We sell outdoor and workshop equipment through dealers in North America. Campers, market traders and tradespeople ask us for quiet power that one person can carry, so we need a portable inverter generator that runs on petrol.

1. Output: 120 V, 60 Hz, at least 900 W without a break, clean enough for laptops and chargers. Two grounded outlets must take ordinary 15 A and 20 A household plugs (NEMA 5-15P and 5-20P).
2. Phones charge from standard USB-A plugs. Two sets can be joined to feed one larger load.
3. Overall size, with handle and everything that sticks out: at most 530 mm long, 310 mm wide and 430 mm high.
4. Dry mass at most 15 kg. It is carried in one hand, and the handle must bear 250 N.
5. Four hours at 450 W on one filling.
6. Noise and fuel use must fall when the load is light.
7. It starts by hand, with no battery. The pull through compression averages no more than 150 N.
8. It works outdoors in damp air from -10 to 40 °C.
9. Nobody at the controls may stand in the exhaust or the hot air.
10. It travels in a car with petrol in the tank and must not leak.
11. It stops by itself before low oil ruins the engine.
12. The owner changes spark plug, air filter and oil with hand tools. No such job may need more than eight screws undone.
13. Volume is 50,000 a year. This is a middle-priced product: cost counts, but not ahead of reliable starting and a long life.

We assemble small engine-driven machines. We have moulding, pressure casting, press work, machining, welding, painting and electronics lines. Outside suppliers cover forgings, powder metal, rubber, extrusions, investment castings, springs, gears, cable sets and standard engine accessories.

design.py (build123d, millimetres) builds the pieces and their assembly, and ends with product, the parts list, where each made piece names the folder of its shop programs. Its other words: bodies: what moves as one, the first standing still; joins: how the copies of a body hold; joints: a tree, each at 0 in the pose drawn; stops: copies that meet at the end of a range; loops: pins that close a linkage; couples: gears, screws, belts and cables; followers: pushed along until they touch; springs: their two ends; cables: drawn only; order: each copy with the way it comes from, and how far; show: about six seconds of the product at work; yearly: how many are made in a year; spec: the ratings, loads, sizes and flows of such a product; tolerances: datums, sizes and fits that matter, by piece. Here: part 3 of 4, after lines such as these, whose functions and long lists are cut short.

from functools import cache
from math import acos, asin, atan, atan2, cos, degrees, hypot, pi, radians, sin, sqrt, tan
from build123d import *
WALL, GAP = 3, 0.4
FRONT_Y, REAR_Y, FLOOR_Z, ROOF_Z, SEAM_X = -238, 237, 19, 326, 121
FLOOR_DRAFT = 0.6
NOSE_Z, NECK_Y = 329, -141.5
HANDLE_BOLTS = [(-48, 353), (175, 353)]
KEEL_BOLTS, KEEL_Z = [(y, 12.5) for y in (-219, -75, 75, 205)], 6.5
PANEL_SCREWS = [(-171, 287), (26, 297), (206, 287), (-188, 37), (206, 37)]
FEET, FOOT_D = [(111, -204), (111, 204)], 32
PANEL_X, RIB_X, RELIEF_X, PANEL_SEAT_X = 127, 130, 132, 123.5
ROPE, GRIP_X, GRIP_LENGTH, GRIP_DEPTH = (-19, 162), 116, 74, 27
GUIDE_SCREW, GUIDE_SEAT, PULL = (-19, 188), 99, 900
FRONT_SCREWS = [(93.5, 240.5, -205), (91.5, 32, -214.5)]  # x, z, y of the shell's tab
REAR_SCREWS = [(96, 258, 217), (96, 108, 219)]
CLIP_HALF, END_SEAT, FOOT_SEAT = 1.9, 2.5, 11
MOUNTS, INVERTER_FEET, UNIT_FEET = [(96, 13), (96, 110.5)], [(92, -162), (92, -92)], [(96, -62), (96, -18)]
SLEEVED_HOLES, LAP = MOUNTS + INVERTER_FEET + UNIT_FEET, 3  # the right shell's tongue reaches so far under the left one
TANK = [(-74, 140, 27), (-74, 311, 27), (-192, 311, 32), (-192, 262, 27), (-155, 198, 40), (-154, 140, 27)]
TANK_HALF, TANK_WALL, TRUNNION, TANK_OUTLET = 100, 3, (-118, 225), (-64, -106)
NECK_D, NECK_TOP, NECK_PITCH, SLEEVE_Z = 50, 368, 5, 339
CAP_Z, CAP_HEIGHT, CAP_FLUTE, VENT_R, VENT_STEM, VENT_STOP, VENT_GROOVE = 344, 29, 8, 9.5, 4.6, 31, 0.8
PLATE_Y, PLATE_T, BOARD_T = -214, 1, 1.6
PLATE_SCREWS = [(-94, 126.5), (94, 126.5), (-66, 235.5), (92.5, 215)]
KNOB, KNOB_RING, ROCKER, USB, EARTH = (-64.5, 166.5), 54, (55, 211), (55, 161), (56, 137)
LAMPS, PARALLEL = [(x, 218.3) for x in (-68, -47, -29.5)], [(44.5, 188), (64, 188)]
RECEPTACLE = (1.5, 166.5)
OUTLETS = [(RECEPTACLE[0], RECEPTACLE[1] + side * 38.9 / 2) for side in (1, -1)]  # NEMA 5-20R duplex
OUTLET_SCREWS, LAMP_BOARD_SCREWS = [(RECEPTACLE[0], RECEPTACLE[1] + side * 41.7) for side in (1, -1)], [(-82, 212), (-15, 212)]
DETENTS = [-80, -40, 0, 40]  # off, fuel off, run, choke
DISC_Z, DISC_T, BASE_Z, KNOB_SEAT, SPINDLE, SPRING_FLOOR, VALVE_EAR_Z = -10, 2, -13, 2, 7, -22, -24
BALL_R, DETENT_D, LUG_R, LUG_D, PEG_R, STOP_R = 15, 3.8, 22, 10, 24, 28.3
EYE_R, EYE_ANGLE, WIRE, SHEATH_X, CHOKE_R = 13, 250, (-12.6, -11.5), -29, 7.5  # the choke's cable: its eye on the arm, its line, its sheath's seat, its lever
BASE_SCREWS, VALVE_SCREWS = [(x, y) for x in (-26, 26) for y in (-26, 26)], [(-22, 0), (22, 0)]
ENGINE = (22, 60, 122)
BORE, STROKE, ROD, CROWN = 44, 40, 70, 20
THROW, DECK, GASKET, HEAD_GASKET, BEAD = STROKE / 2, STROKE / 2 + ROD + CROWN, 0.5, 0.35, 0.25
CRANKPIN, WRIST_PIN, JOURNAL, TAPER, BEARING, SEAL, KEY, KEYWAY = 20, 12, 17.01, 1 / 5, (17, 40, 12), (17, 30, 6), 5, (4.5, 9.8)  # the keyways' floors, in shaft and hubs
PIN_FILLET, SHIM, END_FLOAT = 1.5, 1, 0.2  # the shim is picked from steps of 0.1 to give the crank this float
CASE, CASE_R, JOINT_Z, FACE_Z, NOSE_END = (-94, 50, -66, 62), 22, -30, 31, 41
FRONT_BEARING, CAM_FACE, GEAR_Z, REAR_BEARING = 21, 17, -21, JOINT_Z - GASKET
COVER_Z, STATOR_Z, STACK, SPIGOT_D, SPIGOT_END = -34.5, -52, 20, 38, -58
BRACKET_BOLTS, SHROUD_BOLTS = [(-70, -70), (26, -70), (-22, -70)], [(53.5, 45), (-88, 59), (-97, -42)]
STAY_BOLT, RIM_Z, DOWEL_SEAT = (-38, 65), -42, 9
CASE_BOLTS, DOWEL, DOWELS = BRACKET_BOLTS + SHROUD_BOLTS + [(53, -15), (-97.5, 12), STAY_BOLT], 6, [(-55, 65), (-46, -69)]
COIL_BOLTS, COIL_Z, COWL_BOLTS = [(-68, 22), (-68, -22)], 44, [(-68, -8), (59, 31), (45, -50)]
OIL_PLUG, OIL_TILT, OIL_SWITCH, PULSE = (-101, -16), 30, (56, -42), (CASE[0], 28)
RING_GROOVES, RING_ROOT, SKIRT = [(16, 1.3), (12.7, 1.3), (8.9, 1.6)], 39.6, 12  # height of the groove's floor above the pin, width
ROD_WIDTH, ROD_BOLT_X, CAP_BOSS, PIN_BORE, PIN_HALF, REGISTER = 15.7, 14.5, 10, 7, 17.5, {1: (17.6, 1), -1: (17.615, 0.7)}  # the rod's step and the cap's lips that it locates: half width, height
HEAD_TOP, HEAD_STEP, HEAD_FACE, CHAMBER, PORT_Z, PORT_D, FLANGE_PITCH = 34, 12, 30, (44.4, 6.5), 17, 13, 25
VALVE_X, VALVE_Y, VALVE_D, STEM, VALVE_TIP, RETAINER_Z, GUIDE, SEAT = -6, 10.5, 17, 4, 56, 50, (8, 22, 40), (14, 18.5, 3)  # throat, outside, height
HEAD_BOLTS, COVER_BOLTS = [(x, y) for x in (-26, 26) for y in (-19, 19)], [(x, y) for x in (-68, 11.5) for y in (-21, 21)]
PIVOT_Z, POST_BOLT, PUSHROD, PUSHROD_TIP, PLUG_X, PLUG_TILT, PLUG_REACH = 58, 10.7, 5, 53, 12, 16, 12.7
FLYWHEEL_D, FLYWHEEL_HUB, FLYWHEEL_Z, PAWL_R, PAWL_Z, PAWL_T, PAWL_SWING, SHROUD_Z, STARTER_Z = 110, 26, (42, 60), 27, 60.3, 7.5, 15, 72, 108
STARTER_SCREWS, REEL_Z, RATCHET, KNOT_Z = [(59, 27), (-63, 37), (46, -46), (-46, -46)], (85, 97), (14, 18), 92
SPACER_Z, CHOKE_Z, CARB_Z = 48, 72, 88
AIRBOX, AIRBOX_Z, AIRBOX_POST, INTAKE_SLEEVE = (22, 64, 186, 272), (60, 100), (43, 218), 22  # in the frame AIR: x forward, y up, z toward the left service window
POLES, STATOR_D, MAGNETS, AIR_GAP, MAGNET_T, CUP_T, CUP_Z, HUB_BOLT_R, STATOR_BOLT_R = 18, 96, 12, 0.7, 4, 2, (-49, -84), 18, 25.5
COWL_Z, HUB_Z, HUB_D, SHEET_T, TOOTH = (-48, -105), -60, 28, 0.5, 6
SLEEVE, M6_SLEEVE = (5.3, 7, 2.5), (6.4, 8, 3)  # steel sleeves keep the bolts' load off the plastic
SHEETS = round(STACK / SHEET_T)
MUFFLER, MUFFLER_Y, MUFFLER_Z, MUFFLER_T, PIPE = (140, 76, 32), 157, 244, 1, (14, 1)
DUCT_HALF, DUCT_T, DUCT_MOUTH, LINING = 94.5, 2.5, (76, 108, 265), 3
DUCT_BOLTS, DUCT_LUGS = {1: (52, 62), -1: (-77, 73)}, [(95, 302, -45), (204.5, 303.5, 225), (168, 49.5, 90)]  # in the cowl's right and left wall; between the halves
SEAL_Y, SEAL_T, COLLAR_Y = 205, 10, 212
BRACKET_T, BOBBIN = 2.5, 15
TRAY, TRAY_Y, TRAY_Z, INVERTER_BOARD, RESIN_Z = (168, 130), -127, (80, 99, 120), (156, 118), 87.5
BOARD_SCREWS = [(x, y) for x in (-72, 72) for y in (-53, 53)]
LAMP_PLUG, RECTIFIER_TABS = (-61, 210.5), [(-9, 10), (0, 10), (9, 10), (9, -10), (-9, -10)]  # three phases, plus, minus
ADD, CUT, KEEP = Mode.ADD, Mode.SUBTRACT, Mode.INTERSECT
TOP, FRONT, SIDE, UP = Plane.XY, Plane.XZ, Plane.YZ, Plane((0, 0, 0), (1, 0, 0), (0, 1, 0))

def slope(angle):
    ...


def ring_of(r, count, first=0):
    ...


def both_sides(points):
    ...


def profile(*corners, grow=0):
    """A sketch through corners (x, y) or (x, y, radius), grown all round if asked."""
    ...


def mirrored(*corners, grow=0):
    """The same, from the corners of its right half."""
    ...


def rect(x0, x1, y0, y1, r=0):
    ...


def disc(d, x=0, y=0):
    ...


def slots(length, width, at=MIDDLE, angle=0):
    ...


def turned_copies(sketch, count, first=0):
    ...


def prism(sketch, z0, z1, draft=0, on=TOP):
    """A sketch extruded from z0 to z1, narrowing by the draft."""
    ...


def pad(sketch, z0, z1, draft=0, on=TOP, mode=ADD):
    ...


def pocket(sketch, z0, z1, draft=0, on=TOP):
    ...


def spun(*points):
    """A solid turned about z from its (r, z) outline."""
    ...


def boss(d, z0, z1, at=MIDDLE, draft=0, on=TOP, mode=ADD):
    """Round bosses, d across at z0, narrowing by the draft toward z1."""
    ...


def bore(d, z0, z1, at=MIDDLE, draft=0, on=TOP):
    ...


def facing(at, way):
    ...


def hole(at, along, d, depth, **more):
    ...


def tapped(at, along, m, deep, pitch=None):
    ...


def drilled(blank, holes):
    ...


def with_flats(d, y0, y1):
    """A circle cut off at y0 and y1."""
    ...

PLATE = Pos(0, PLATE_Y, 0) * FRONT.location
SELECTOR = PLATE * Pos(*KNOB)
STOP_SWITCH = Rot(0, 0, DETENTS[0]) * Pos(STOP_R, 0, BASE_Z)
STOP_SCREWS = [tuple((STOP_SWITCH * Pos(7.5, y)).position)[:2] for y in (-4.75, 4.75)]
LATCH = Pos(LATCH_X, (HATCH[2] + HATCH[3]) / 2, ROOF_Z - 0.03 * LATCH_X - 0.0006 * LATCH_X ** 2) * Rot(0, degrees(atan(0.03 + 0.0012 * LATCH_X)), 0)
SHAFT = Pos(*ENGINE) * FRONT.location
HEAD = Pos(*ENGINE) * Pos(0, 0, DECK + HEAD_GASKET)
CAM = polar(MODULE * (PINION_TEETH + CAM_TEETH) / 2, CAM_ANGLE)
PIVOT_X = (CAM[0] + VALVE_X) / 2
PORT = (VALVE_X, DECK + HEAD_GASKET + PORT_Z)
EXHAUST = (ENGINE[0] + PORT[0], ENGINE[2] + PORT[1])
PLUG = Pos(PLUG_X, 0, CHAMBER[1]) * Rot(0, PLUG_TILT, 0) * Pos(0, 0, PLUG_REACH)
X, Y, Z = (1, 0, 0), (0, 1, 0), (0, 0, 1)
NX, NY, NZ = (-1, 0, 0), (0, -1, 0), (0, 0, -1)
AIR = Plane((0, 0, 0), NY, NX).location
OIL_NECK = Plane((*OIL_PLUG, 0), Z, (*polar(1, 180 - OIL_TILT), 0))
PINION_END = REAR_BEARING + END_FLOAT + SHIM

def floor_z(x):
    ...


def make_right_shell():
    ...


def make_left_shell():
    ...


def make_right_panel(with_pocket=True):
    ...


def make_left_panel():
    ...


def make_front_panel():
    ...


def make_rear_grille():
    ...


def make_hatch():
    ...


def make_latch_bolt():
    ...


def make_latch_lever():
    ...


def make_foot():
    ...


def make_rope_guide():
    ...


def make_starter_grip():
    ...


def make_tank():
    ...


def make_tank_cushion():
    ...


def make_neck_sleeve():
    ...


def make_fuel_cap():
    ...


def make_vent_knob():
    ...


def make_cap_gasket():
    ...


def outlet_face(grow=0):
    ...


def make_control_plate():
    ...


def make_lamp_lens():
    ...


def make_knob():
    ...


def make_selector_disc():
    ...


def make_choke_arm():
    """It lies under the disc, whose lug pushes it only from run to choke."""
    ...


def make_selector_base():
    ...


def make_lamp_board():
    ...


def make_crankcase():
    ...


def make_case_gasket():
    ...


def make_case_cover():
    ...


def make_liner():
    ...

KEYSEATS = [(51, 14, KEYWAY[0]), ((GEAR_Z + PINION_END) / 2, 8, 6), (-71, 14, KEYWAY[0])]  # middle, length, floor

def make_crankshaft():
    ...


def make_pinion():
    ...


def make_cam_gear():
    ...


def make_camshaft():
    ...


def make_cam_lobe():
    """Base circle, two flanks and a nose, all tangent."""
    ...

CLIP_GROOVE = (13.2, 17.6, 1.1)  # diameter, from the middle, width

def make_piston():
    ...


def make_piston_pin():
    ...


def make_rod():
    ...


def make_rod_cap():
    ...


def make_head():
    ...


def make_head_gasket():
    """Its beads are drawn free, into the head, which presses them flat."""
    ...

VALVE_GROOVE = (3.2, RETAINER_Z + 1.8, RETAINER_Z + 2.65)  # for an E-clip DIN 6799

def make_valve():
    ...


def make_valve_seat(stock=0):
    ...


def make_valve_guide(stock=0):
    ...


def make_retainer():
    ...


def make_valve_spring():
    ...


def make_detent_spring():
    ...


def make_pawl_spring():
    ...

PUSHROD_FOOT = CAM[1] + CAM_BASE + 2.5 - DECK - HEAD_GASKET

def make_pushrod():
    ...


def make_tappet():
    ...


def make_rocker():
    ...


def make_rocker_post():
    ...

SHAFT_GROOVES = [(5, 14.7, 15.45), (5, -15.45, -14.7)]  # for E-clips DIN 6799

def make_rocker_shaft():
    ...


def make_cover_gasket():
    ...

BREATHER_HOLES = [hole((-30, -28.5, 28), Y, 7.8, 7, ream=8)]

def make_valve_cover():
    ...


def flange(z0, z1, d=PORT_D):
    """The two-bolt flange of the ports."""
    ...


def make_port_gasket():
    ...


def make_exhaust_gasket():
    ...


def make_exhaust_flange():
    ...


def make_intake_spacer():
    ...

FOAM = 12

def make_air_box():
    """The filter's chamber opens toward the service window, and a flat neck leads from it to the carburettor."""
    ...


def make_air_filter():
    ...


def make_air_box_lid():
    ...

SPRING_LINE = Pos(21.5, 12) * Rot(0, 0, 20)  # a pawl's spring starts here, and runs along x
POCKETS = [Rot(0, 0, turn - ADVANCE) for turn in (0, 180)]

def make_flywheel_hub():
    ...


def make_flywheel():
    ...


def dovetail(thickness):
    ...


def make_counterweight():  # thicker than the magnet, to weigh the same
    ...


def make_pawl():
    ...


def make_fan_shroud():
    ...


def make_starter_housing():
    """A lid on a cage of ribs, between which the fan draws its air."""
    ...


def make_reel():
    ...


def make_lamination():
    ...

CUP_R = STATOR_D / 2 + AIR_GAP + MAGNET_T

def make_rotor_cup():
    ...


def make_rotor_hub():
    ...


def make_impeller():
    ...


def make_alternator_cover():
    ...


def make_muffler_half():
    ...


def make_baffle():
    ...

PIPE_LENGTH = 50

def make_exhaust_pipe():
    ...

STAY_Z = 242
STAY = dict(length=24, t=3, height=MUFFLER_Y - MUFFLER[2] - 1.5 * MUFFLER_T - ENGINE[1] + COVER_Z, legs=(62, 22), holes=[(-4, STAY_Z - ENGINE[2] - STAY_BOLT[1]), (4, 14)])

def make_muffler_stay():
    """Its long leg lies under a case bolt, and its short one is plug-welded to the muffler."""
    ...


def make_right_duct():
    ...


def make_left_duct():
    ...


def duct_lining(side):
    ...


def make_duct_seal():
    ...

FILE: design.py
MOUNT_Z = FLOOR_Z + WALL + MOUNTS[0][0] * slope(FLOOR_DRAFT) + BOBBIN
BRACKET = dict(length=2 * MOUNTS[0][0] + 24, leg=26, height=21.5, bolt_z=ENGINE[2] + BRACKET_BOLTS[0][1] - MOUNT_Z, bolt_x=(BRACKET_BOLTS[1][0] - BRACKET_BOLTS[0][0]) / 2, stud_y=16)

CHANNEL = dict(length=96, leg=22, t=2, height=TRAY_Z[0] - FLOOR_Z - WALL - (INVERTER_FEET[0][0] + 11) * slope(FLOOR_DRAFT), hole_y=14, hole_x=35)


def make_engine_bracket():
    b, t = BRACKET, BRACKET_T
    with BuildPart() as p:
        pad(profile((0, 0, 2 * t), (0, b["height"]), (-t, b["height"]), (-t, t, t), (-b["leg"], t), (-b["leg"], 0)), -b["length"] / 2, b["length"] / 2, on=SIDE)
        bore(6.6, 0, t, both_sides([(MOUNTS[0][0], -b["stud_y"])]))
        bore(6.6, 0, t, [(k * b["bolt_x"], b["bolt_z"]) for k in (-1, 0, 1)], on=FRONT)
    return p.part


def make_inverter_bracket():
    c = CHANNEL
    t, h, leg = c["t"], c["height"], -c["leg"]
    with BuildPart() as p:
        pad(profile((0, 0, 2 * t), (0, h, 2 * t), (leg, h), (leg, h - t), (-t, h - t, t), (-t, t, t), (leg, t), (leg, 0)), -c["length"] / 2, c["length"] / 2, on=SIDE)
        bore(8.7, 0, t, both_sides([(c["hole_x"], -c["hole_y"])]))
        bore(8.7, h - t, h, both_sides([(c["hole_x"], -c["hole_y"])]))
    return p.part


TRAY_EARS = both_sides([(x, y - TRAY_Y) for x, y in INVERTER_FEET])
BOARD_Z, PAD, PAD_T, RECTIFIER, RECTIFIER_Z = TRAY_Z[1] - 5, (-66, -3, 15, 55), 1.5, (50, 43), TRAY_Z[1] + 8


def tray_room():
    w, d = TRAY[0] / 2 - 2.8, TRAY[1] / 2 - 2.8
    return prism(rect(-w, w, -d, d, 3.2), *TRAY_Z[:2], 2.5)


def heat_sink_casting():
    w, d = TRAY[0] / 2, TRAY[1] / 2
    rim, floor, top = TRAY_Z
    with BuildPart() as p:
        pad(rect(-w, w, -d, d, 6), rim, floor + 3, 2)
        pad([profile((x * 0.88, y - 9), (x * 1.08, y - 7, 6), (x * 1.08, y + 7, 6), (x * 0.88, y + 9)) for x, y in TRAY_EARS], rim, rim + 4, 3)
        pad([rect(x - 1.7, x + 1.7, 4 - d, RECTIFIER[1] - 20 if abs(x - RECTIFIER[0]) < 20 else d - 4, 1.5) for x in range(-75, 76, 10)], floor + 3, top, 2)
        pad(Pos(*RECTIFIER) * rect(-15, 15, -15, 15, 3), floor + 3, RECTIFIER_Z, 3)
        add(tray_room(), mode=CUT)
        boss(8, floor, BOARD_Z, BOARD_SCREWS, 3)
        pad(rect(PAD[0] + 2.5, PAD[1] - 2.5, PAD[2] + 2.5, PAD[3] - 2.5, 3), floor, BOARD_Z + PAD_T - 0.3, 3)  # under the power transistors; their pad laps over it
        bore(6.9, rim, rim + 4, TRAY_EARS, 4)
    return p.part


SINK_HOLES = [*[hole((x, y, BOARD_Z), Z, 2.5, 6.4, tap=3, tap_depth=5.3) for x, y in BOARD_SCREWS], tapped((*RECTIFIER, RECTIFIER_Z), NZ, 5, 10)]


def make_heat_sink():
    return drilled(heat_sink_casting(), SINK_HOLES)


def make_thermal_pad():
    with BuildPart() as p:
        pad(rect(*PAD, 3), 0, PAD_T)
    return p.part


def make_inverter_board():
    w, d = INVERTER_BOARD[0] / 2, INVERTER_BOARD[1] / 2
    with BuildPart() as p:
        pad(rect(-w, w, -d, d, 2), 0, BOARD_T)
        bore(3.2, 0, BOARD_T, BOARD_SCREWS)
    return p.part


# ---- Bought parts
def hexagon(across):
    return profile(*ring_of(across / sqrt(3), 6))


@cache
def screw(kind, d, length):
    with BuildPart() as p:
        tip = 0.8 * d if kind == "TAPPING" else 0.12 * d
        add(spun((0, 0), (d / 2, 0), (d / 2, tip - length), (d * (0.1 if kind == "TAPPING" else 0.38), -length), (0, -length)))
        if kind == "ISO4017":
            pad(hexagon({5: 8, 6: 10}[d]), 0, {5: 3.5, 6: 4}[d])
        elif kind == "ISO4762":
            boss({5: 8.5, 6: 10}[d], 0, d)
            pocket(hexagon(d - 1), d, d / 2)
        elif kind == "ISO7380":
            add(spun((0, 0), (0.95 * d, 0), (0.95 * d, 0.08 * d), (0.86 * d, 0.22 * d), (0.38 * d, 0.55 * d), (0, 0.55 * d)))
            pocket(hexagon(0.6 * d), 0.55 * d, 0.2 * d)
        elif kind == "ISO4026":
            pocket(hexagon(d / 2), 0, -d / 2)
        else:
            r, high = {3: (2.8, 2.4), 4: (4, 3.1), 5: (4.75, 3.7), 6: (6, 4.6)}[d] if kind == "ISO7045" else (0.95 * d, 0.83 * d)
            add(spun((0, 0), (r, 0), (r, 0.45 * high), (0.6 * r, high), (0, high)))
            pocket(turned_copies(rect(-0.5 * r, 0.5 * r, -0.11 * r, 0.11 * r), 4)[:2], high, 0.4 * high)
    return p.part


@cache
def nut(d, across, high):
    with BuildPart() as p:
        pad(hexagon(across), 0, high)
        bore(d, 0, high)
    return p.part


@cache
def lock_nut(d, across, high, total):
    with BuildPart() as p:
        add(nut(d, across, high))
        add(spun((d / 2, high), (0.47 * across, high), (0.4 * across, total), (d / 2, total)))
    return p.part


@cache
def ring(inner, outer, high, split_by=0):
    with BuildPart() as p:
        boss(outer, 0, high)
        bore(inner, 0, high)
        if split_by:
            pocket(rect(0, outer, -split_by / 2, split_by / 2), 0, high)
    return p.part


def oil_ring():
    with BuildPart() as p:
        add(ring(40.2, BORE - 0.02, 1.5, 0.3))
        add(spun((21, 0.45), (BORE, 0.45), (BORE, 1.05), (21, 1.05)), mode=CUT)
    return p.part

def turned(*points):
    with BuildPart() as p:
        add(spun(*points))
    return p.part


def block(sketch, z0, z1, on=TOP):
    with BuildPart() as p:
        pad(sketch, z0, z1, on=on)
    return p.part


def clip_nut():
    with BuildPart() as p:
        pad(rect(-7.7, 7, -CLIP_HALF, CLIP_HALF), -7, 7, on=FRONT)
        pocket(rect(-7.05, 8, 0.6 - CLIP_HALF, CLIP_HALF - 0.6), -7, 7, on=FRONT)
        boss(7.4, -CLIP_HALF, -CLIP_HALF - 3.5)
        bore(5, -6, 0)
        bore(6, 0, 2)
    return p.part


def receptacle():
    with BuildPart() as p:
        pad(rect(-17, 17, -34, 34, 5), -30, -4.5)
        pad(rect(-6, 6, -47, 47, 4), -11, -10)
        boss(6, -19, 19, [(-14, -20), (14, -20)], on=SIDE)  # terminal screws
        boss(6, -36, -30, [(0, 20)], on=UP)  # earth screw
        bore(4, -11, -10, [(0, y - RECEPTACLE[1]) for x, y in OUTLET_SCREWS])
        for x, y in OUTLETS:
            at = Pos(0, y - RECEPTACLE[1])
            pad(at * outlet_face(), -4.5, 2.5)
            pocket(at * rect(-10, 10, -2.5, 9.5, 1), 2.5, 1.8)
            pocket([at * s for s in (rect(-7.4, -5.3, -1, 8), rect(-7.4, -2, 2.5, 4.5), rect(5.3, 7.4, 0, 7), mirrored((2.6, -11.2), (2.6, -5.6, 2.5)))], 2.5, -16)  # blades 12.7 apart
    return p.part


def snap_body(width, height, depth):
    """The body of a panel part, with the barbs that catch behind the plate."""
    pad(rect(-width / 2, width / 2, -height / 2, height / 2, 0.5), -depth, 0)
    pad(mirrored((width / 2 - 1, -6), (width / 2 + 0.6, -PLATE_T - 0.05)), -2.5, 2.5, on=FRONT)
    pad([rect(x - 0.4, x + 0.4, -2.4, 2.4) for x in (-4, 4)], -depth - 6, -depth)


def rocker_frame():
    with BuildPart() as p:
        snap_body(22, 13, 13)
        pad(rect(-13, 13, -8, 8, 0.8), 0, 2, 20)
        pocket(rect(-9.9, 9.9, -5.2, 5.2), 2, -6)
        boss(2, -6, 6, [(0, -1)], on=FRONT)
    return p.part


def rocker_key():
    with BuildPart() as p:
        pad(profile((-9, 2.2), (-1, 2.4), (8.6, 5), (9.2, -3), (6, -6), (0, -4), (-6, -3.7), (-9.2, -2)), -5, 5, on=FRONT)
        bore(2.1, -5, 5, [(0, -1)], on=FRONT)
    return p.part


def usb_socket():
    with BuildPart() as p:
        snap_body(22, 20, 22)
        pad(rect(-15, 15, -13.5, 13.5, 6), 0, 4)
        for x in (-4.6, 2.1):
            pad(profile((12, 0), (18.5, 0), (18.5, 6, 2.4), (13.6, 6, 1.8), (13.6, 4), (12, 4)), x, x + 2.5, on=SIDE)
        boss(1.6, -3, 3, [(16, 3.5)], on=SIDE)
        pocket([rect(x - 2.55, x + 2.55, -6.25, 6.25) for x in (-5, 5)], 4, -6)  # two USB type A, for plugs of 12 x 4.5
    return p.part


def usb_flap():
    with BuildPart() as p:
        pad(rect(-14, 14, -13, 13, 6), 4, 8.5, 8)
        pad(disc(14, 0, -11.5), 6, 8)
        pocket([rect(-12, 12, 2.4, 3.4)], 8.5, 8)
        pad(profile((12, 4.2), (13.7, 4.2), (13.7, 1.2, 1.4), (18.3, 1.2, 2.2), (18.3, 7, 2.2), (12, 8)), -1.9, 1.9, on=SIDE)
        bore(1.7, -2, 2, [(16, 3.5)], on=SIDE)
    return p.part


def tank_outlet():
    with BuildPart() as p:
        add(spun((0, -15), (4, -15), (4, -4), (7, -4), (7, 0), (5.4, 0), (5.4, TANK_WALL), (6, TANK_WALL), (4, 7), (4, 28), (0, 28)))
        boss(5.5, 0, 16, [(0, -11)], on=FRONT)
    return p.part


def fuel_valve():
    with BuildPart() as p:
        boss(20, -17, -37)
        pad(slots(54, 11), VALVE_EAR_Z, VALVE_EAR_Z - 3)
        boss(5.5, -22, 22, [(0, -32)], on=FRONT)
        bore(10.1, -17, -28)
        bore(4.6, VALVE_EAR_Z, VALVE_EAR_Z - 3, VALVE_SCREWS)
    return p.part


def valve_spindle():
    with BuildPart() as p:
        boss(10, DISC_Z, -28)
        pad(rect(-SPINDLE / 2, SPINDLE / 2, -SPINDLE / 2, SPINDLE / 2), DISC_Z, -1)
        bore(4, -1, -11)
    return p.part


def stop_switch():
    with BuildPart() as p:
        pad(rect(0, 10, -10, 10), 0, 6.4)
        bore(2.4, 0, 6.4, [(7.5, -4.75), (7.5, 4.75)])
        bore(3.5, 0, 4, [(0, 3.8)], on=SIDE)
    return p.part


def ignition_coil():
    with BuildPart() as p:
        pad(rect(-74, -45, -28, 28, 3), COIL_Z, COIL_Z + 8)
        pocket([rect(-62, -40, -14, 14), disc(FLYWHEEL_D + 0.8)], COIL_Z, COIL_Z + 8)
        pad(rect(-88, -60, -13, 13, 4), COIL_Z - 8, COIL_Z + 16)
        bore(5.5, COIL_Z, COIL_Z + 8, COIL_BOLTS)
    return p.part


def spark_plug():
    with BuildPart() as p:
        add(spun((0, -PLUG_REACH - 1.5), (1.2, -PLUG_REACH - 1.5), (1.2, -PLUG_REACH), (5, -PLUG_REACH), (5, 0), (7.5, 0), (7.5, 12), (5.2, 12), (5.2, 38), (2, 38), (2, 46), (0, 46)))
        pad(hexagon(16), 12, 19)
    return p.part


def carburettor():
    with BuildPart() as p:
        middle = (SPACER_Z + CARB_Z) / 2
        flange(SPACER_Z, CARB_Z)
        boss(32, -42, -11, [(0, -middle)], on=UP)  # float bowl
        boss(20, 11, 32, [(6, -middle + 7)], on=UP)  # throttle stepper
        boss(5, -25, -14, [(-18, middle)], on=SIDE)  # fuel inlet
        boss(4, 11, 17, [(-10, -CHOKE_Z)], on=UP)  # choke spindle
        boss(7, 17, 18.5, [(-10, -CHOKE_Z)], on=UP)
        pad(profile((-17, 0), (-17, 2), (-28, 2), (-28, 21), (-30, 21), (-30, 0)), CHOKE_Z + 4, CHOKE_Z + 10)  # seat of the cable's sheath
        bore(1.6, -30, -28, [(18, CHOKE_Z + 7)], on=SIDE)
    return p.part


def choke_lever():
    with BuildPart() as p:
        pad(slots(CHOKE_R + 7, 7, [(CHOKE_R / 2, 0)]), 0, 2)
        bore(4.1, 0, 2)
    return p.part


def floor_unit(width, height, ends, d):
    """The fuel pump or the regulator, on a foot with two tapped holes, its nipples or terminals on top."""
    span = UNIT_FEET[1][1] - UNIT_FEET[0][1]
    with BuildPart() as p:
        pad(slots(span + 14, 14, angle=90), 0, 7)
        pad(rect(-width / 2, width / 2, -15, 15, 4), 3, height)
        boss(d, height, height + 8, ends)
        bore(6, 0, 7, [(0, -span / 2), (0, span / 2)])
    return p.part


def spark_arrestor():
    with BuildPart() as p:
        add(spun((7, -8), (7, 0), (5.7, 0), (2, -36), (1.4, -36), (5.1, 0.6), (7.7, 0.6), (7.7, -8)))
        pocket(rect(-6, 6, -2, 2), -24, -1)
    return p.part


def rectifier():
    with BuildPart() as p:
        pad(rect(-14.25, 14.25, -14.25, 14.25, 2), 0, 10)
        pad([rect(x - 3.15, x + 3.15, y - 0.4, y + 0.4) for x, y in RECTIFIER_TABS], 10, 20)  # 6.3 flat tabs
        bore(5.3, 0, 10)
    return p.part


def winding():
    with BuildPart() as p:
        coil = prism(rect(-5.4, 5.4, -STACK - 4, 4, 3), 32, 44, on=SIDE) - prism(rect(-TOOTH / 2, TOOTH / 2, -STACK, 0), 31, 45, on=SIDE)
        add(turned_copies(coil, POLES))
        add(spun((33, 3), (36, 3), (36, 5), (33, 5)))
    return p.part


def rotor_magnet():
    with BuildPart() as p:
        add(spun((CUP_R - MAGNET_T, STATOR_Z + 1), (CUP_R - 0.03, STATOR_Z + 1), (CUP_R - 0.03, STATOR_Z - STACK - 1), (CUP_R - MAGNET_T, STATOR_Z - STACK - 1)))
        pad(rect(0, 60, -10, 10), -80, -40, mode=KEEP)
    return p.part


def oil_plug():
    with BuildPart() as p:
        add(spun((0, -54), (1.5, -54), (2.2, -14), (8, -14), (8, 0), (11, 0), (11, 3), (0, 3)))
        pad(mirrored((10, 3), (13, 17, 5)), -2, 2, on=FRONT)
    return p.part


def rope():
    with BuildPart() as p:
        add(Pos(0, 0, REEL_Z[0] + 2.8) * ring(60, 82, 6.4))
        boss(3.5, 23, 31, [(0, KNOT_Z)], on=SIDE)
        add(Pos(23, 0, KNOT_Z) * Solid.make_sphere(4.2))
    return p.part


def potting():
    """Poured with the tray's open side up, until it covers the small parts and the feet of the large ones."""
    with BuildPart() as p:
        add(tray_room())
        split(bisect_by=TOP.offset(RESIN_Z))
        add([heat_sink_casting(), Pos(0, 0, BOARD_Z) * make_thermal_pad(), Pos(0, 0, BOARD_Z - BOARD_T) * make_inverter_board()], mode=CUT)
        bore(5.8, RESIN_Z, BOARD_Z + 5, BOARD_SCREWS)
    return p.part


def rewind_spring():
    """A spiral of strip 0.5 x 6, hooked in the reel's hub and the housing's drum."""
    radii = [9.7 + 0.95 * k for k in range(28)]
    with BuildPart() as p:
        with BuildSketch(TOP.offset(REEL_Z[1] + 1.5)):
            for k, (a, b) in enumerate(zip(radii, radii[1:])):
                way = 1 if k % 2 else -1
                add(Pos(way * (a - b) / 2, 0) * (with_flats(a + b + 0.5, *sorted((0, way * 50))) - disc(a + b - 0.5)))
            add([rect(-9.95, -7.9, -0.25, 0.25), rect(radii[-1] - 0.25, 38.4, -0.25, 0.25)])
        extrude(amount=6)
    return p.part


# ---- Places
def on_floor(x, y, inside=False):
    """A point of the floor's underside or top, which lean by the draft."""
    return Pos(x, y, floor_z(x) + WALL * inside)


def side(x, y, z):
    """A place on the case's right or left side, facing out."""
    return facing((x, y, z), X if x > 0 else NX)


def tab(x, z, y):
    """A clip nut's place, with its open end outward."""
    return Location(Plane((x, y, z), X if x > 0 else NX, Y if y > 0 else NY))


FLIP = Rot(180, 0, 0)
CAP = Pos(0, NECK_Y, CAP_Z)
VENT = CAP * Pos(0, 0, CAP_HEIGHT)
PISTON_AT = Pos(*ENGINE) * Pos(0, 0, THROW + ROD)
BIG_END = SHAFT * Pos(0, THROW)
PIVOT = HEAD * Pos(PIVOT_X, 0, PIVOT_Z) * FRONT.location
VALVES = [HEAD * Pos(VALVE_X, y) for y in (-VALVE_Y, VALVE_Y)]  # inlet, exhaust
PUSHRODS = [HEAD * Pos(CAM[0], y) for y in (-VALVE_Y, VALVE_Y)]
PAWLS = [SHAFT * Rot(0, 0, turn) for turn in (0, 180)]
INTAKE = SHAFT * Pos(*PORT)
CHOKE_RATIO = -EYE_R / CHOKE_R
CHOKE = INTAKE * Pos(-10, 15, CHOKE_Z) * UP.location * Rot(0, 0, -90 - CHOKE_RATIO * DETENTS[-1] / 2)
MUFFLER_AT = Pos(0, MUFFLER_Y, MUFFLER_Z)
INVERTER = Pos(0, TRAY_Y, 0)
CHANNELS = [Pos(way * (INVERTER_FEET[0][0] + CHANNEL["hole_y"]), TRAY_Y, TRAY_Z[0] - CHANNEL["height"]) * Rot(0, 0, -90 * way) for way in (1, -1)]
END_SCREWS = both_sides(FRONT_SCREWS + REAR_SCREWS)
SHELL_BOLTS = HANDLE_BOLTS + KEEL_BOLTS
UNDER_FLOOR = [on_floor(x, y) * Pos(0, 0, -1.64) for x, y in both_sides(SLEEVED_HOLES)]
UNIT_X, UNIT_Y = UNIT_FEET[0][0], (UNIT_FEET[0][1] + UNIT_FEET[1][1]) / 2
REGULATOR, PUMP = [on_floor(x, UNIT_Y, True) * Pos(0, 0, 0.04) for x in (UNIT_X, -UNIT_X)]
REGULATOR_ENDS, PUMP_ENDS = [(x, y) for y in (8, -8) for x in (-3, 3)], [(0, y) for y in (-10, 0, 10)]  # in, in, out, out; in, out, pulse
BOARD = INVERTER * Pos(0, 0, BOARD_Z) * Rot(0, 180, 0)
BALL_Z = DISC_Z - sqrt(2.5 ** 2 - (DETENT_D / 2) ** 2)
OUTLET = Pos(*TANK_OUTLET, TANK[0][1] - TANK_OUTLET[0] * slope(1.5))
BREATHER = HEAD * Pos(0, 0, HEAD_TOP + GASKET) * facing(BREATHER_HOLES[0]["at"], NY)
DUCT_SEATS = [SHAFT * side(x, y, 0) for x, y in DUCT_BOLTS.values()]
FILLER, FLOAT = SHAFT * OIL_NECK.location, SHAFT * side(*OIL_SWITCH, 0)
NIPPLES = [OUTLET * facing((0, -9, -11), NY), *[SELECTOR * facing((0, 14 * k, -32), (0, k, 0)) for k in (-1, 1)], *[PUMP * Pos(x, y, 43) for x, y in PUMP_ENDS],
           INTAKE * side(-18, -18, (SPACER_Z + CARB_Z) / 2), SHAFT * side(*PULSE, 0) * Pos(0, 0, 4), BREATHER * Pos(0, 0, 6)]  # where the hoses end
HEAD_SEATS = [HEAD * Pos(x, y, HEAD_TOP if x < 0 else HEAD_STEP) for x, y in HEAD_BOLTS]

if __name__ == "__main__":
    foot, cushion, lens, clip, lobe, valve, guide, retainer = make_foot(), make_tank_cushion(), make_lamp_lens(), clip_nut(), make_cam_lobe(), make_valve(), make_valve_guide(), make_retainer()
    seat, valve_spring, pushrod, tappet, rocker, pawl, pawl_spring, gasket = make_valve_seat(), make_valve_spring(), make_pushrod(), make_tappet(), make_rocker(), make_pawl(), make_pawl_spring(), make_port_gasket()
    lamination, magnet, half, pipe, bracket, channel = make_lamination(), rotor_magnet(), make_muffler_half(), make_exhaust_pipe(), make_engine_bracket(), make_inverter_bracket()
    socket = turned((2, 3), (3.6, 3), (3.6, 2.2), (4.8, 2.2), (4.8, 3), (6.6, 3, 1), (6.6, 0), (4, 0), (4, -14), (1, -14), (1, -20), (0, -20), (0, -12), (2, -12))
    bobbin = turned((0, 9), (3, 9), (3, 0), (10, 0), (10, BOBBIN), (3, BOBBIN), (3, BOBBIN + 10), (0, BOBBIN + 10))
    pivot = turned((0, 12.5), (5, 12.5), (5, 8), (3, 8), (3, 0), (2.5, 0), (2.5, -9.5), (0, -9.5))
    clinch, dowel = turned((3, -0.9), (4.35, -0.9), (4.35, 0), (5.5, 0), (5.5, 4), (3, 4)), turned((0, 0), (2.5, 0), (3, 0.5), (3, 11.5), (2.5, 12), (0, 12))
    assembly = Compound(children=[
        Pos() * make_right_shell(),  # Right shell-1
        Pos() * make_left_shell(),  # Left shell-1
        Pos() * make_right_panel(),  # Right panel-1
        Pos() * make_left_panel(),  # Left panel-1
        Pos() * make_front_panel(),  # Front panel-1
        Pos() * make_rear_grille(),  # Rear grille-1
        *[side(-4, y, z) * screw("ISO7045", 5, 16) for y, z in SHELL_BOLTS],  # Shell screw
        *[side(4, y, z) * lock_nut(5, 8, 4.7, 6.2) for y, z in SHELL_BOLTS],  # Shell nut
        *[side(x, y, z) * screw("TAPPING", 4.8, 16) for x in (PANEL_SEAT_X, -PANEL_SEAT_X) for y, z in PANEL_SCREWS],  # Panel screw
        *[tab(*at) * clip for at in END_SCREWS],  # Clip nut
        *[tab(*at) * Pos(0, 0, CLIP_HALF + END_SEAT) * screw("ISO7045", 5, 10) for at in END_SCREWS],  # End screw
        *[Pos(x, y) * foot for x, y in both_sides(FEET)],  # Foot
        *[Pos(x, y, FOOT_SEAT) * FLIP * screw("ISO7045", 6, 20) for x, y in both_sides(FEET)],  # Foot screw
        *[on_floor(x, y, True) * Pos(0, 0, 0.03) * lock_nut(6, 10, 5.2, 7) for x, y in both_sides(FEET)],  # Foot nut
        *[on_floor(x, y) * ring(*M6_SLEEVE) for x, y in both_sides(SLEEVED_HOLES)],  # Floor sleeve
        *[at * ring(6.4, 12, 1.6) for at in UNDER_FLOOR],  # Floor washer
        *[at * FLIP * screw("ISO4017", 6, 12) for at in UNDER_FLOOR],  # Floor bolt
        LATCH * make_hatch(),  # Hatch-1
        LATCH * make_latch_bolt(),  # Latch bolt-1
        LATCH * make_latch_lever(),  # Latch lever-1
        LATCH * Pos(0, 0, -3.3) * ring(10.5, 20, 0.5),  # Latch washer-1
        LATCH * Pos(0, 0, -12) * ring(5.3, 10, 1),  # Lever washer-1
        LATCH * Pos(0, 0, -12) * FLIP * screw("TAPPING", 3.5, 9.5),  # Latch screw-1
        Pos() * make_rope_guide(),  # Rope guide-1
        side(GUIDE_SEAT - 2.5, *GUIDE_SCREW) * FLIP * screw("TAPPING", 3.5, 9.5),  # Guide screw-1
        Pos(GRIP_X, *ROPE) * SIDE.location * make_starter_grip(),  # Starter grip-1
        Pos() * make_tank(),  # Tank-1
        *[side(way * 0.001, *TRUNNION) * cushion for way in (1, -1)],  # Tank cushion
        OUTLET * tank_outlet(),  # Tank outlet-1
        Pos(0, NECK_Y, NECK_TOP + 0.1) * turned((21.4, -1), (21.4, -46.8), (19.6, -49.2), (0, -49.2), (0, -48.2), (19.2, -48.2), (20.4, -46.4), (20.4, -1)),  # Strainer-1
        Pos() * make_neck_sleeve(),  # Neck sleeve-1
        CAP * make_fuel_cap(),  # Fuel cap-1

        Pos(0, NECK_Y, NECK_TOP - 0.4) * make_cap_gasket(),  # Cap gasket-1
        VENT * make_vent_knob(),  # Vent knob-1
        VENT * Pos(0, 0, -4) * Solid.make_torus(4.25, 0.75),  # Vent seal-1
        VENT * Pos(VENT_R, 0, VENT_GROOVE / 2) * Solid.make_torus(1.5, 0.5),  # Vent ring-1
        VENT * Pos(0, 0, -VENT_STEM - 1) * ring(5.3, 10, 1),  # Vent washer-1
        VENT * Pos(0, 0, -VENT_STEM - 1) * FLIP * screw("TAPPING", 3.5, 9.5),  # Vent screw-1
        PLATE * make_control_plate(),  # Control plate-1
        *[PLATE * Pos(*at) * screw("TAPPING", 2.9, 9.5) for at in PLATE_SCREWS],  # Plate screw
        *[PLATE * Pos(*at) * lens for at in LAMPS],  # Lamp lens
        PLATE * Pos(0, 0, -10 - BOARD_T) * make_lamp_board(),  # Lamp board-1
        *[PLATE * Pos(*at, -10 - BOARD_T) * FLIP * screw("TAPPING", 2.9, 9.5) for at in LAMP_BOARD_SCREWS],  # Lamp screw
        PLATE * Pos(*RECEPTACLE) * receptacle(),  # Receptacle-1
        *[PLATE * Pos(*at, -11) * FLIP * screw("TAPPING", 3.5, 9.5) for at in OUTLET_SCREWS],  # Receptacle screw
        PLATE * Pos(*ROCKER) * rocker_frame(),  # Economy switch-1
        PLATE * Pos(*ROCKER) * rocker_key(),  # Economy rocker-1
        PLATE * Pos(*USB) * usb_socket(),  # USB socket-1
        PLATE * Pos(*USB) * usb_flap(),  # USB flap-1
        *[PLATE * Pos(*at) * socket for at in PARALLEL],  # Parallel socket
        *[PLATE * Pos(*at, -PLATE_T - 4) * nut(8, 13, 4) for at in PARALLEL],  # Socket nut
        PLATE * Pos(*EARTH, -PLATE_T) * FLIP * screw("ISO4017", 5, 12),  # Earth stud-1
        *[PLATE * Pos(*EARTH, z) * ring(5.3, 10, 1) for z in (0, 3.5)],  # Earth washer
        *[PLATE * Pos(*EARTH, z) * nut(5, 8, 2.5) for z in (1, 4.5)],  # Earth nut
        SELECTOR * make_knob(),  # Knob-1
        SELECTOR * Pos(0, 0, KNOB_SEAT) * screw("ISO7045", 4, 10),  # Knob screw-1
        SELECTOR * Pos(0, 0, DISC_Z) * make_selector_disc(),  # Selector disc-1
        SELECTOR * make_selector_base(),  # Selector base-1
        SELECTOR * make_choke_arm(),  # Choke arm-1
        *[SELECTOR * Pos(*at, BASE_Z - WALL) * FLIP * screw("TAPPING", 4.2, 13) for at in BASE_SCREWS],  # Base screw
        SELECTOR * Pos(0, BALL_R, BALL_Z) * Solid.make_sphere(2.5),  # Detent ball-1
        SELECTOR * Pos(0, BALL_R, SPRING_FLOOR) * make_detent_spring(),  # Detent spring-1
        SELECTOR * fuel_valve(),  # Fuel valve-1
        SELECTOR * valve_spindle(),  # Valve spindle-1
        *[SELECTOR * Pos(*at, VALVE_EAR_Z - 3) * FLIP * screw("TAPPING", 4.2, 13) for at in VALVE_SCREWS],  # Valve screw
        SELECTOR * STOP_SWITCH * stop_switch(),  # Stop switch-1
        SELECTOR * STOP_SWITCH * Pos(0, 0, 3.8) * SIDE.location * turned((0, -2.3), (1.7, -2.3, 1.6), (1.7, 2.5), (0, 2.5)),  # Stop plunger-1
        *[SELECTOR * Pos(*at, BASE_Z + 6.4) * screw("TAPPING", 2.2, 13) for at in STOP_SCREWS],  # Switch screw
        SHAFT * make_crankcase(),  # Crankcase-1
        SHAFT * Pos(0, DECK) * UP.location * make_liner(),  # Liner-1
        SHAFT * Pos(0, 0, JOINT_Z) * make_case_gasket(),  # Case gasket-1
        SHAFT * make_case_cover(),  # Case cover-1
        *[SHAFT * Pos(*at, JOINT_Z - 4.5) * dowel for at in DOWELS],  # Dowel
        *[SHAFT * Pos(*at, COVER_Z - BRACKET_T * (at in BRACKET_BOLTS) - STAY["t"] * (at == STAY_BOLT)) * FLIP * screw("ISO4017", 6, 16) for at in CASE_BOLTS],  # Case bolt
        *[SHAFT * Pos(0, 0, z) * ring(BEARING[0], 24.4, BEARING[2]) for z in (FRONT_BEARING, REAR_BEARING - BEARING[2])],  # Bearing inner ring
        *[SHAFT * Pos(0, 0, z) * ring(24.8, *BEARING[1:]) for z in (FRONT_BEARING, REAR_BEARING - BEARING[2])],  # Bearing outer ring
        *[SHAFT * Pos(0, 0, z) * ring(*SEAL) for z in (NOSE_END - SEAL[2], SPIGOT_END)],  # Oil seal
        FILLER * Pos(0, 0, -0.2) * ring(16, 22, 2),  # Plug seal-1
        FLOAT * ring(12.1, 18, 1.5),  # Switch seal-1
        FILLER * Pos(0, 0, 1.6) * oil_plug(),  # Oil plug-1
        FLOAT * Pos(0, 0, 1.5) * turned((0, -21.5), (5, -21.5), (5, -12), (6, -12), (6, 0), (9.5, 0), (9.5, 7), (3, 7), (3, 12), (0, 12)),  # Oil switch-1
        SHAFT * side(*PULSE, 0) * turned((1.5, -3.5), (3.03, -3.5), (3.03, 0.1), (4.5, 0.1), (4.5, 2), (2.6, 2), (2.6, 12), (1.5, 12)),  # Pulse nipple-1
        SHAFT * make_crankshaft(),  # Crankshaft-1
        *[SHAFT * Pos(0, floor, z) * UP.location * block(slots(length, KEY, angle=90), 0, KEY) for z, length, floor in KEYSEATS[::2]],  # Key
        SHAFT * Pos(0, KEYSEATS[1][2], KEYSEATS[1][0]) * UP.location * block(slots(KEYSEATS[1][1], KEY, angle=90), 0, KEY),  # Pinion key-1
        SHAFT * Pos(0, 0, GEAR_Z) * make_pinion(),  # Pinion-1
        SHAFT * Pos(0, 0, PINION_END - SHIM) * ring(17.1, 24, SHIM),  # Crank shim-1
        BIG_END * make_rod(),  # Connecting rod-1
        BIG_END * Rot(0, 0, 180) * make_rod_cap(),  # Rod cap-1
        *[BIG_END * facing((x, -CAP_BOSS - 0.1, 0), NY) * screw("ISO4762", 5, 20) for x in (ROD_BOLT_X, -ROD_BOLT_X)],  # Rod bolt
        PISTON_AT * make_piston(),  # Piston-1
        PISTON_AT * FRONT.location * make_piston_pin(),  # Piston pin-1
        *[PISTON_AT * facing((0, way * (CLIP_GROOVE[1] + 0.05), 0), (0, way, 0)) * ring(11, CLIP_GROOVE[0], 1, 4) for way in (1, -1)],  # Pin clip
        *[PISTON_AT * Rot(0, 0, 180 * k) * Pos(0, 0, z + 0.05) * ring(40.2, BORE - 0.02, w - 0.1, 0.3) for k, (z, w) in enumerate(RING_GROOVES[:2])],  # Piston ring
        PISTON_AT * Rot(0, 0, 90) * Pos(0, 0, RING_GROOVES[2][0] + 0.03) * oil_ring(),  # Oil ring-1
        SHAFT * Pos(*CAM) * make_camshaft(),  # Camshaft-1
        SHAFT * Pos(*CAM) * make_cam_gear(),  # Cam gear-1
        *[SHAFT * Pos(*CAM, z) * Rot(0, turn, 0) * lobe for z, turn in ((VALVE_Y, 180), (-VALVE_Y, 0))],  # Cam lobe
        *[at * Pos(0, 0, PUSHROD_FOOT - 2.5) * tappet for at in PUSHRODS],  # Tappet
        *[at * pushrod for at in PUSHRODS],  # Pushrod
        HEAD * make_head_gasket(),  # Head gasket-1
        HEAD * make_head(),  # Cylinder head-1
        *[at * ring(6.4, 12, 1.6) for at in HEAD_SEATS],  # Head washer
        *[at * Pos(0, 0, 1.6) * screw("ISO4762", 6, 50) for at in HEAD_SEATS[:2]],  # Long head bolt
        *[at * Pos(0, 0, 1.6) * screw("ISO4762", 6, 30) for at in HEAD_SEATS[2:]],  # Short head bolt
        *[at * Pos(0, 0, CHAMBER[1]) * seat for at in VALVES],  # Valve seat
        VALVES[0] * Pos(0, 0, GUIDE[2]) * turned((3.7, -4), (5.1, -4), (5.1, 1), (3, 2.5), (STEM / 2, 2.5), (STEM / 2, 0), (3.7, 0)),  # Stem seal-1
        *[at * guide for at in VALVES],  # Valve guide
        *[at * valve for at in VALVES],  # Valve
        *[at * Pos(0, 0, HEAD_TOP) * valve_spring for at in VALVES],  # Valve spring
        *[at * Pos(0, 0, RETAINER_Z) * retainer for at in VALVES],  # Spring retainer
        *[at * Pos(0, 0, VALVE_GROOVE[2] - 0.6) * ring(3.2, 7, 0.6, 2.7) for at in VALVES],  # Valve clip
        PIVOT * Pos(0, HEAD_TOP - PIVOT_Z) * make_rocker_post(),  # Rocker post-1
        *[HEAD * Pos(PIVOT_X + x, 0, HEAD_TOP + 6) * screw("ISO4762", 5, 16) for x in (POST_BOLT, -POST_BOLT)],  # Post screw
        PIVOT * make_rocker_shaft(),  # Rocker shaft-1
        *[PIVOT * Pos(0, 0, z) * rocker for z in (VALVE_Y, -VALVE_Y)],  # Rocker
        *[PIVOT * Pos(0, 0, z0 + 0.025) * Rot(0, 0, -90) * ring(d, 11, 0.7, 4.1) for d, z0, z1 in SHAFT_GROOVES],  # Rocker clip
        *[at * Pos(0, 0, PUSHROD_TIP + 12) * screw("ISO4026", 5, 12) for at in PUSHRODS],  # Adjuster
        *[at * Pos(0, 0, PIVOT_Z + 4) * nut(5, 8, 2.5) for at in PUSHRODS],  # Adjuster nut
        HEAD * Pos(0, 0, HEAD_TOP) * make_cover_gasket(),  # Cover gasket-1
        HEAD * Pos(0, 0, HEAD_TOP + GASKET) * make_valve_cover(),  # Valve cover-1
        *[HEAD * Pos(*at, HEAD_TOP + GASKET + 3) * screw("ISO4762", 5, 12) for at in COVER_BOLTS],  # Cover screw
        BREATHER * turned((2, -4), (4.04, -4), (4.04, -0.7), (6, -0.7), (6, 5), (3, 5), (3, 13), (2, 13)),  # Breather valve-1
        HEAD * PLUG * spark_plug(),  # Spark plug-1
        HEAD * PLUG * turned((5.1, 24), (8, 24), (8, 52, 3), (0, 52), (0, 46), (2, 46), (2, 38), (5.1, 38)),  # Plug cap-1
        *[INTAKE * Pos(0, 0, z) * gasket for z in (HEAD_FACE, SPACER_Z - GASKET, CARB_Z)],  # Port gasket
        INTAKE * Pos(0, 0, HEAD_FACE + GASKET) * make_intake_spacer(),  # Intake spacer-1
        INTAKE * carburettor(),  # Carburettor-1
        CHOKE * choke_lever(),  # Choke lever-1
        AIR * make_air_box(),  # Air box-1
        *[INTAKE * Pos(x, 0, CARB_Z + GASKET) * ring(*SLEEVE[:2], INTAKE_SLEEVE) for x in (FLANGE_PITCH / 2, -FLANGE_PITCH / 2)],  # Intake sleeve
        *[INTAKE * Pos(x, 0, CARB_Z + GASKET + INTAKE_SLEEVE) * screw("ISO4762", 5, 90) for x in (FLANGE_PITCH / 2, -FLANGE_PITCH / 2)],  # Intake bolt
        AIR * Pos(0, 0, AIRBOX_Z[1] - FOAM - 2) * make_air_filter(),  # Air filter-1
        AIR * make_air_box_lid(),  # Air box lid-1
        AIR * Pos(*AIRBOX_POST, AIRBOX_Z[1] + 2.4) * screw("TAPPING", 4.2, 13),  # Lid screw-1
        SHAFT * make_flywheel_hub(),  # Flywheel hub-1
        SHAFT * make_flywheel(),  # Flywheel-1
        SHAFT * POCKETS[0] * Pos(0, 0, FLYWHEEL_Z[0] + 7) * dovetail(7),  # Ignition magnet-1
        SHAFT * POCKETS[1] * Pos(0, 0, FLYWHEEL_Z[0] + 7) * make_counterweight(),  # Counterweight-1
        SHAFT * Pos(0, 0, FLYWHEEL_Z[1]) * ring(10.5, 20, 2),  # Shaft washer-1
        SHAFT * Pos(0, 0, CUP_Z[1] - CUP_T) * FLIP * ring(10.5, 25, 4),  # Rotor washer-1
        *[SHAFT * at * nut(10, 16, 8.4) for at in (Pos(0, 0, FLYWHEEL_Z[1] + 2), Pos(0, 0, CUP_Z[1] - CUP_T - 4) * FLIP)],  # Shaft nut
        *[at * Pos(0, 0, PAWL_Z) * pawl for at in PAWLS],  # Pawl
        *[at * Pos(PAWL_R, 0, FLYWHEEL_Z[1]) * pivot for at in PAWLS],  # Pawl screw
        *[at * SPRING_LINE * Pos(0, 0, PAWL_Z + PAWL_T / 2) * SIDE.location * pawl_spring for at in PAWLS],  # Pawl spring
        SHAFT * ignition_coil(),  # Ignition coil-1
        *[SHAFT * Pos(*at, COIL_Z + 8) * screw("ISO4762", 5, 16) for at in COIL_BOLTS],  # Coil screw
        SHAFT * make_fan_shroud(),  # Fan shroud-1
        *[SHAFT * Pos(*at, FACE_Z) * ring(*M6_SLEEVE) for at in SHROUD_BOLTS],  # Shroud sleeve
        *[SHAFT * Pos(*at, FACE_Z + (BRACKET_T if at in BRACKET_BOLTS else 3)) * Rot(0, 0, 30) * screw("ISO4762", 6, 12) for at in BRACKET_BOLTS + SHROUD_BOLTS],  # Front bolt
        SHAFT * make_starter_housing(),  # Starter housing-1
        *[SHAFT * Pos(*at, SHROUD_Z + 3) * screw("TAPPING", 4.2, 13) for at in STARTER_SCREWS],  # Starter screw
        SHAFT * make_reel(),  # Reel-1
        SHAFT * rope(),  # Rope-1
        SHAFT * rewind_spring(),  # Rewind spring-1
        SHAFT * Pos(0, 0, REEL_Z[0] + 2) * ring(5.3, 13.6, 1),  # Reel washer-1
        SHAFT * Pos(0, 0, REEL_Z[0] + 2) * FLIP * screw("TAPPING", 4.8, 13),  # Reel screw-1
        *[SHAFT * Pos(0, 0, STATOR_Z - k * SHEET_T) * lamination for k in range(SHEETS)],  # Lamination
        SHAFT * Pos(0, 0, STATOR_Z) * winding(),  # Winding-1
        *[SHAFT * Pos(*at, STATOR_Z - STACK) * FLIP * screw("ISO7380", 5, 30) for at in ring_of(STATOR_BOLT_R, 3, 90)],  # Stator screw
        SHAFT * make_rotor_cup(),  # Rotor cup-1
        SHAFT * make_rotor_hub(),  # Rotor hub-1
        *[SHAFT * Rot(0, 0, 360 * k / MAGNETS) * magnet for k in range(MAGNETS)],  # Rotor magnet
        SHAFT * make_impeller(),  # Impeller-1
        *[SHAFT * Pos(*at, CUP_Z[1] - CUP_T) * FLIP * ring(*SLEEVE) for at in ring_of(HUB_BOLT_R, 3, 30)],  # Rotor sleeve
        *[SHAFT * Pos(*at, CUP_Z[1] - CUP_T - 2.5) * FLIP * screw("ISO4762", 5, 10) for at in ring_of(HUB_BOLT_R, 3, 30)],  # Rotor screw
        SHAFT * make_alternator_cover(),  # Alternator cover-1
        *[SHAFT * Pos(*at, COWL_Z[0]) * FLIP * ring(*SLEEVE) for at in COWL_BOLTS],  # Alternator sleeve
        *[SHAFT * Pos(*at, COWL_Z[0] - SLEEVE[2]) * FLIP * screw("ISO4762", 5, 10) for at in COWL_BOLTS],  # Alternator screw
        INTAKE * Pos(0, 0, -HEAD_FACE - GASKET) * make_exhaust_gasket(),  # Exhaust gasket-1
        INTAKE * Pos(0, 0, -HEAD_FACE - GASKET - 3) * make_exhaust_flange(),  # Exhaust flange-1
        *[INTAKE * Pos(x, 0, -HEAD_FACE - GASKET - 3) * FLIP * screw("ISO4017", 5, 12) for x in (FLANGE_PITCH / 2, -FLANGE_PITCH / 2)],  # Exhaust bolt

        *[facing((x, y, EXHAUST[1]), Y) * pipe for x, y in ((EXHAUST[0], ENGINE[1] + HEAD_FACE + GASKET + 3), (-EXHAUST[0], MUFFLER_Y + 28))],  # Exhaust pipe
        *[MUFFLER_AT * Rot(0, 0, turn) * FRONT.location * Pos(0, 0, MUFFLER_T / 2) * half for turn in (0, 180)],  # Muffler half
        MUFFLER_AT * FRONT.location * make_baffle(),  # Baffle-1
        Location(Plane((ENGINE[0] + STAY_BOLT[0] + STAY["holes"][0][0], ENGINE[1] - COVER_Z, STAY_Z), NX, Y)) * make_muffler_stay(),  # Muffler stay-1
        facing((-EXHAUST[0], MUFFLER_Y + 28 + PIPE_LENGTH, EXHAUST[1]), Y) * spark_arrestor(),  # Spark arrestor-1
        Pos() * make_right_duct(),  # Right duct-1
        Pos() * make_left_duct(),  # Left duct-1
        Pos() * duct_lining(1),  # Right lining-1
        Pos() * duct_lining(-1),  # Left lining-1
        *[side(ENGINE[0] + 3, y, z) * screw("TAPPING", 4.2, 13) for y, z, turn in DUCT_LUGS],  # Duct screw
        *[at * ring(*SLEEVE) for at in DUCT_SEATS],  # Duct sleeve
        *[at * Pos(0, 0, DUCT_T) * screw("ISO4762", 5, 10) for at in DUCT_SEATS],  # Duct bolt
        Pos(0, SEAL_Y + SEAL_T) * FRONT.location * make_duct_seal(),  # Duct seal-1
        *[Pos(0, ENGINE[1] - z, MOUNT_Z) * Rot(0, 0, turn) * bracket for z, turn in ((FACE_Z, 0), (COVER_Z, 180))],  # Engine bracket
        *[Pos(x, y, MOUNT_Z - BOBBIN) * bobbin for x, y in both_sides(MOUNTS)],  # Engine mount
        *[Pos(x, y, MOUNT_Z + BRACKET_T) * lock_nut(6, 10, 5.2, 7) for x, y in both_sides(MOUNTS)],  # Mount nut
        INVERTER * make_heat_sink(),  # Heat sink-1
        INVERTER * Pos(*RECTIFIER, RECTIFIER_Z) * rectifier(),  # Rectifier-1
        INVERTER * Pos(*RECTIFIER, RECTIFIER_Z + 10) * screw("ISO4762", 5, 16),  # Rectifier screw-1
        INVERTER * Pos(0, 0, BOARD_Z) * make_thermal_pad(),  # Thermal pad-1
        BOARD * make_inverter_board(),  # Inverter board-1
        *[INVERTER * Pos(*at, BOARD_Z - BOARD_T) * FLIP * screw("ISO7045", 3, 6) for at in BOARD_SCREWS],  # Board screw
        INVERTER * potting(),  # Potting-1
        *[at * channel for at in CHANNELS],  # Inverter bracket
        *[at * Pos(x, -CHANNEL["hole_y"], z) * turn * clinch for at in CHANNELS for x in (CHANNEL["hole_x"], -CHANNEL["hole_x"])
          for z, turn in ((CHANNEL["t"], Pos()), (CHANNEL["height"] - CHANNEL["t"], FLIP))],  # Clinch nut
        *[INVERTER * Pos(*at, TRAY_Z[0] + 4) * screw("ISO4017", 6, 10) for at in TRAY_EARS],  # Inverter bolt
        REGULATOR * floor_unit(24, 26, REGULATOR_ENDS, 2),  # Regulator-1
        PUMP * floor_unit(30, 42, PUMP_ENDS, 5.5),  # Fuel pump-1
        *[at * Pos(0, 0, 1) * ring(8, 9.2, 5) for at in NIPPLES],  # Hose clip
    ])


# ---- The product
RED, BLACK, ALU, STEEL = "#c8401e plastic", "#26282b plastic", "aluminium", "steel"
PP, NYLON, DIE_CAST, SINTERED, SHEET = "PP", "PA6-GF30", "aluminium A380", "sintered steel", "steel DC01"
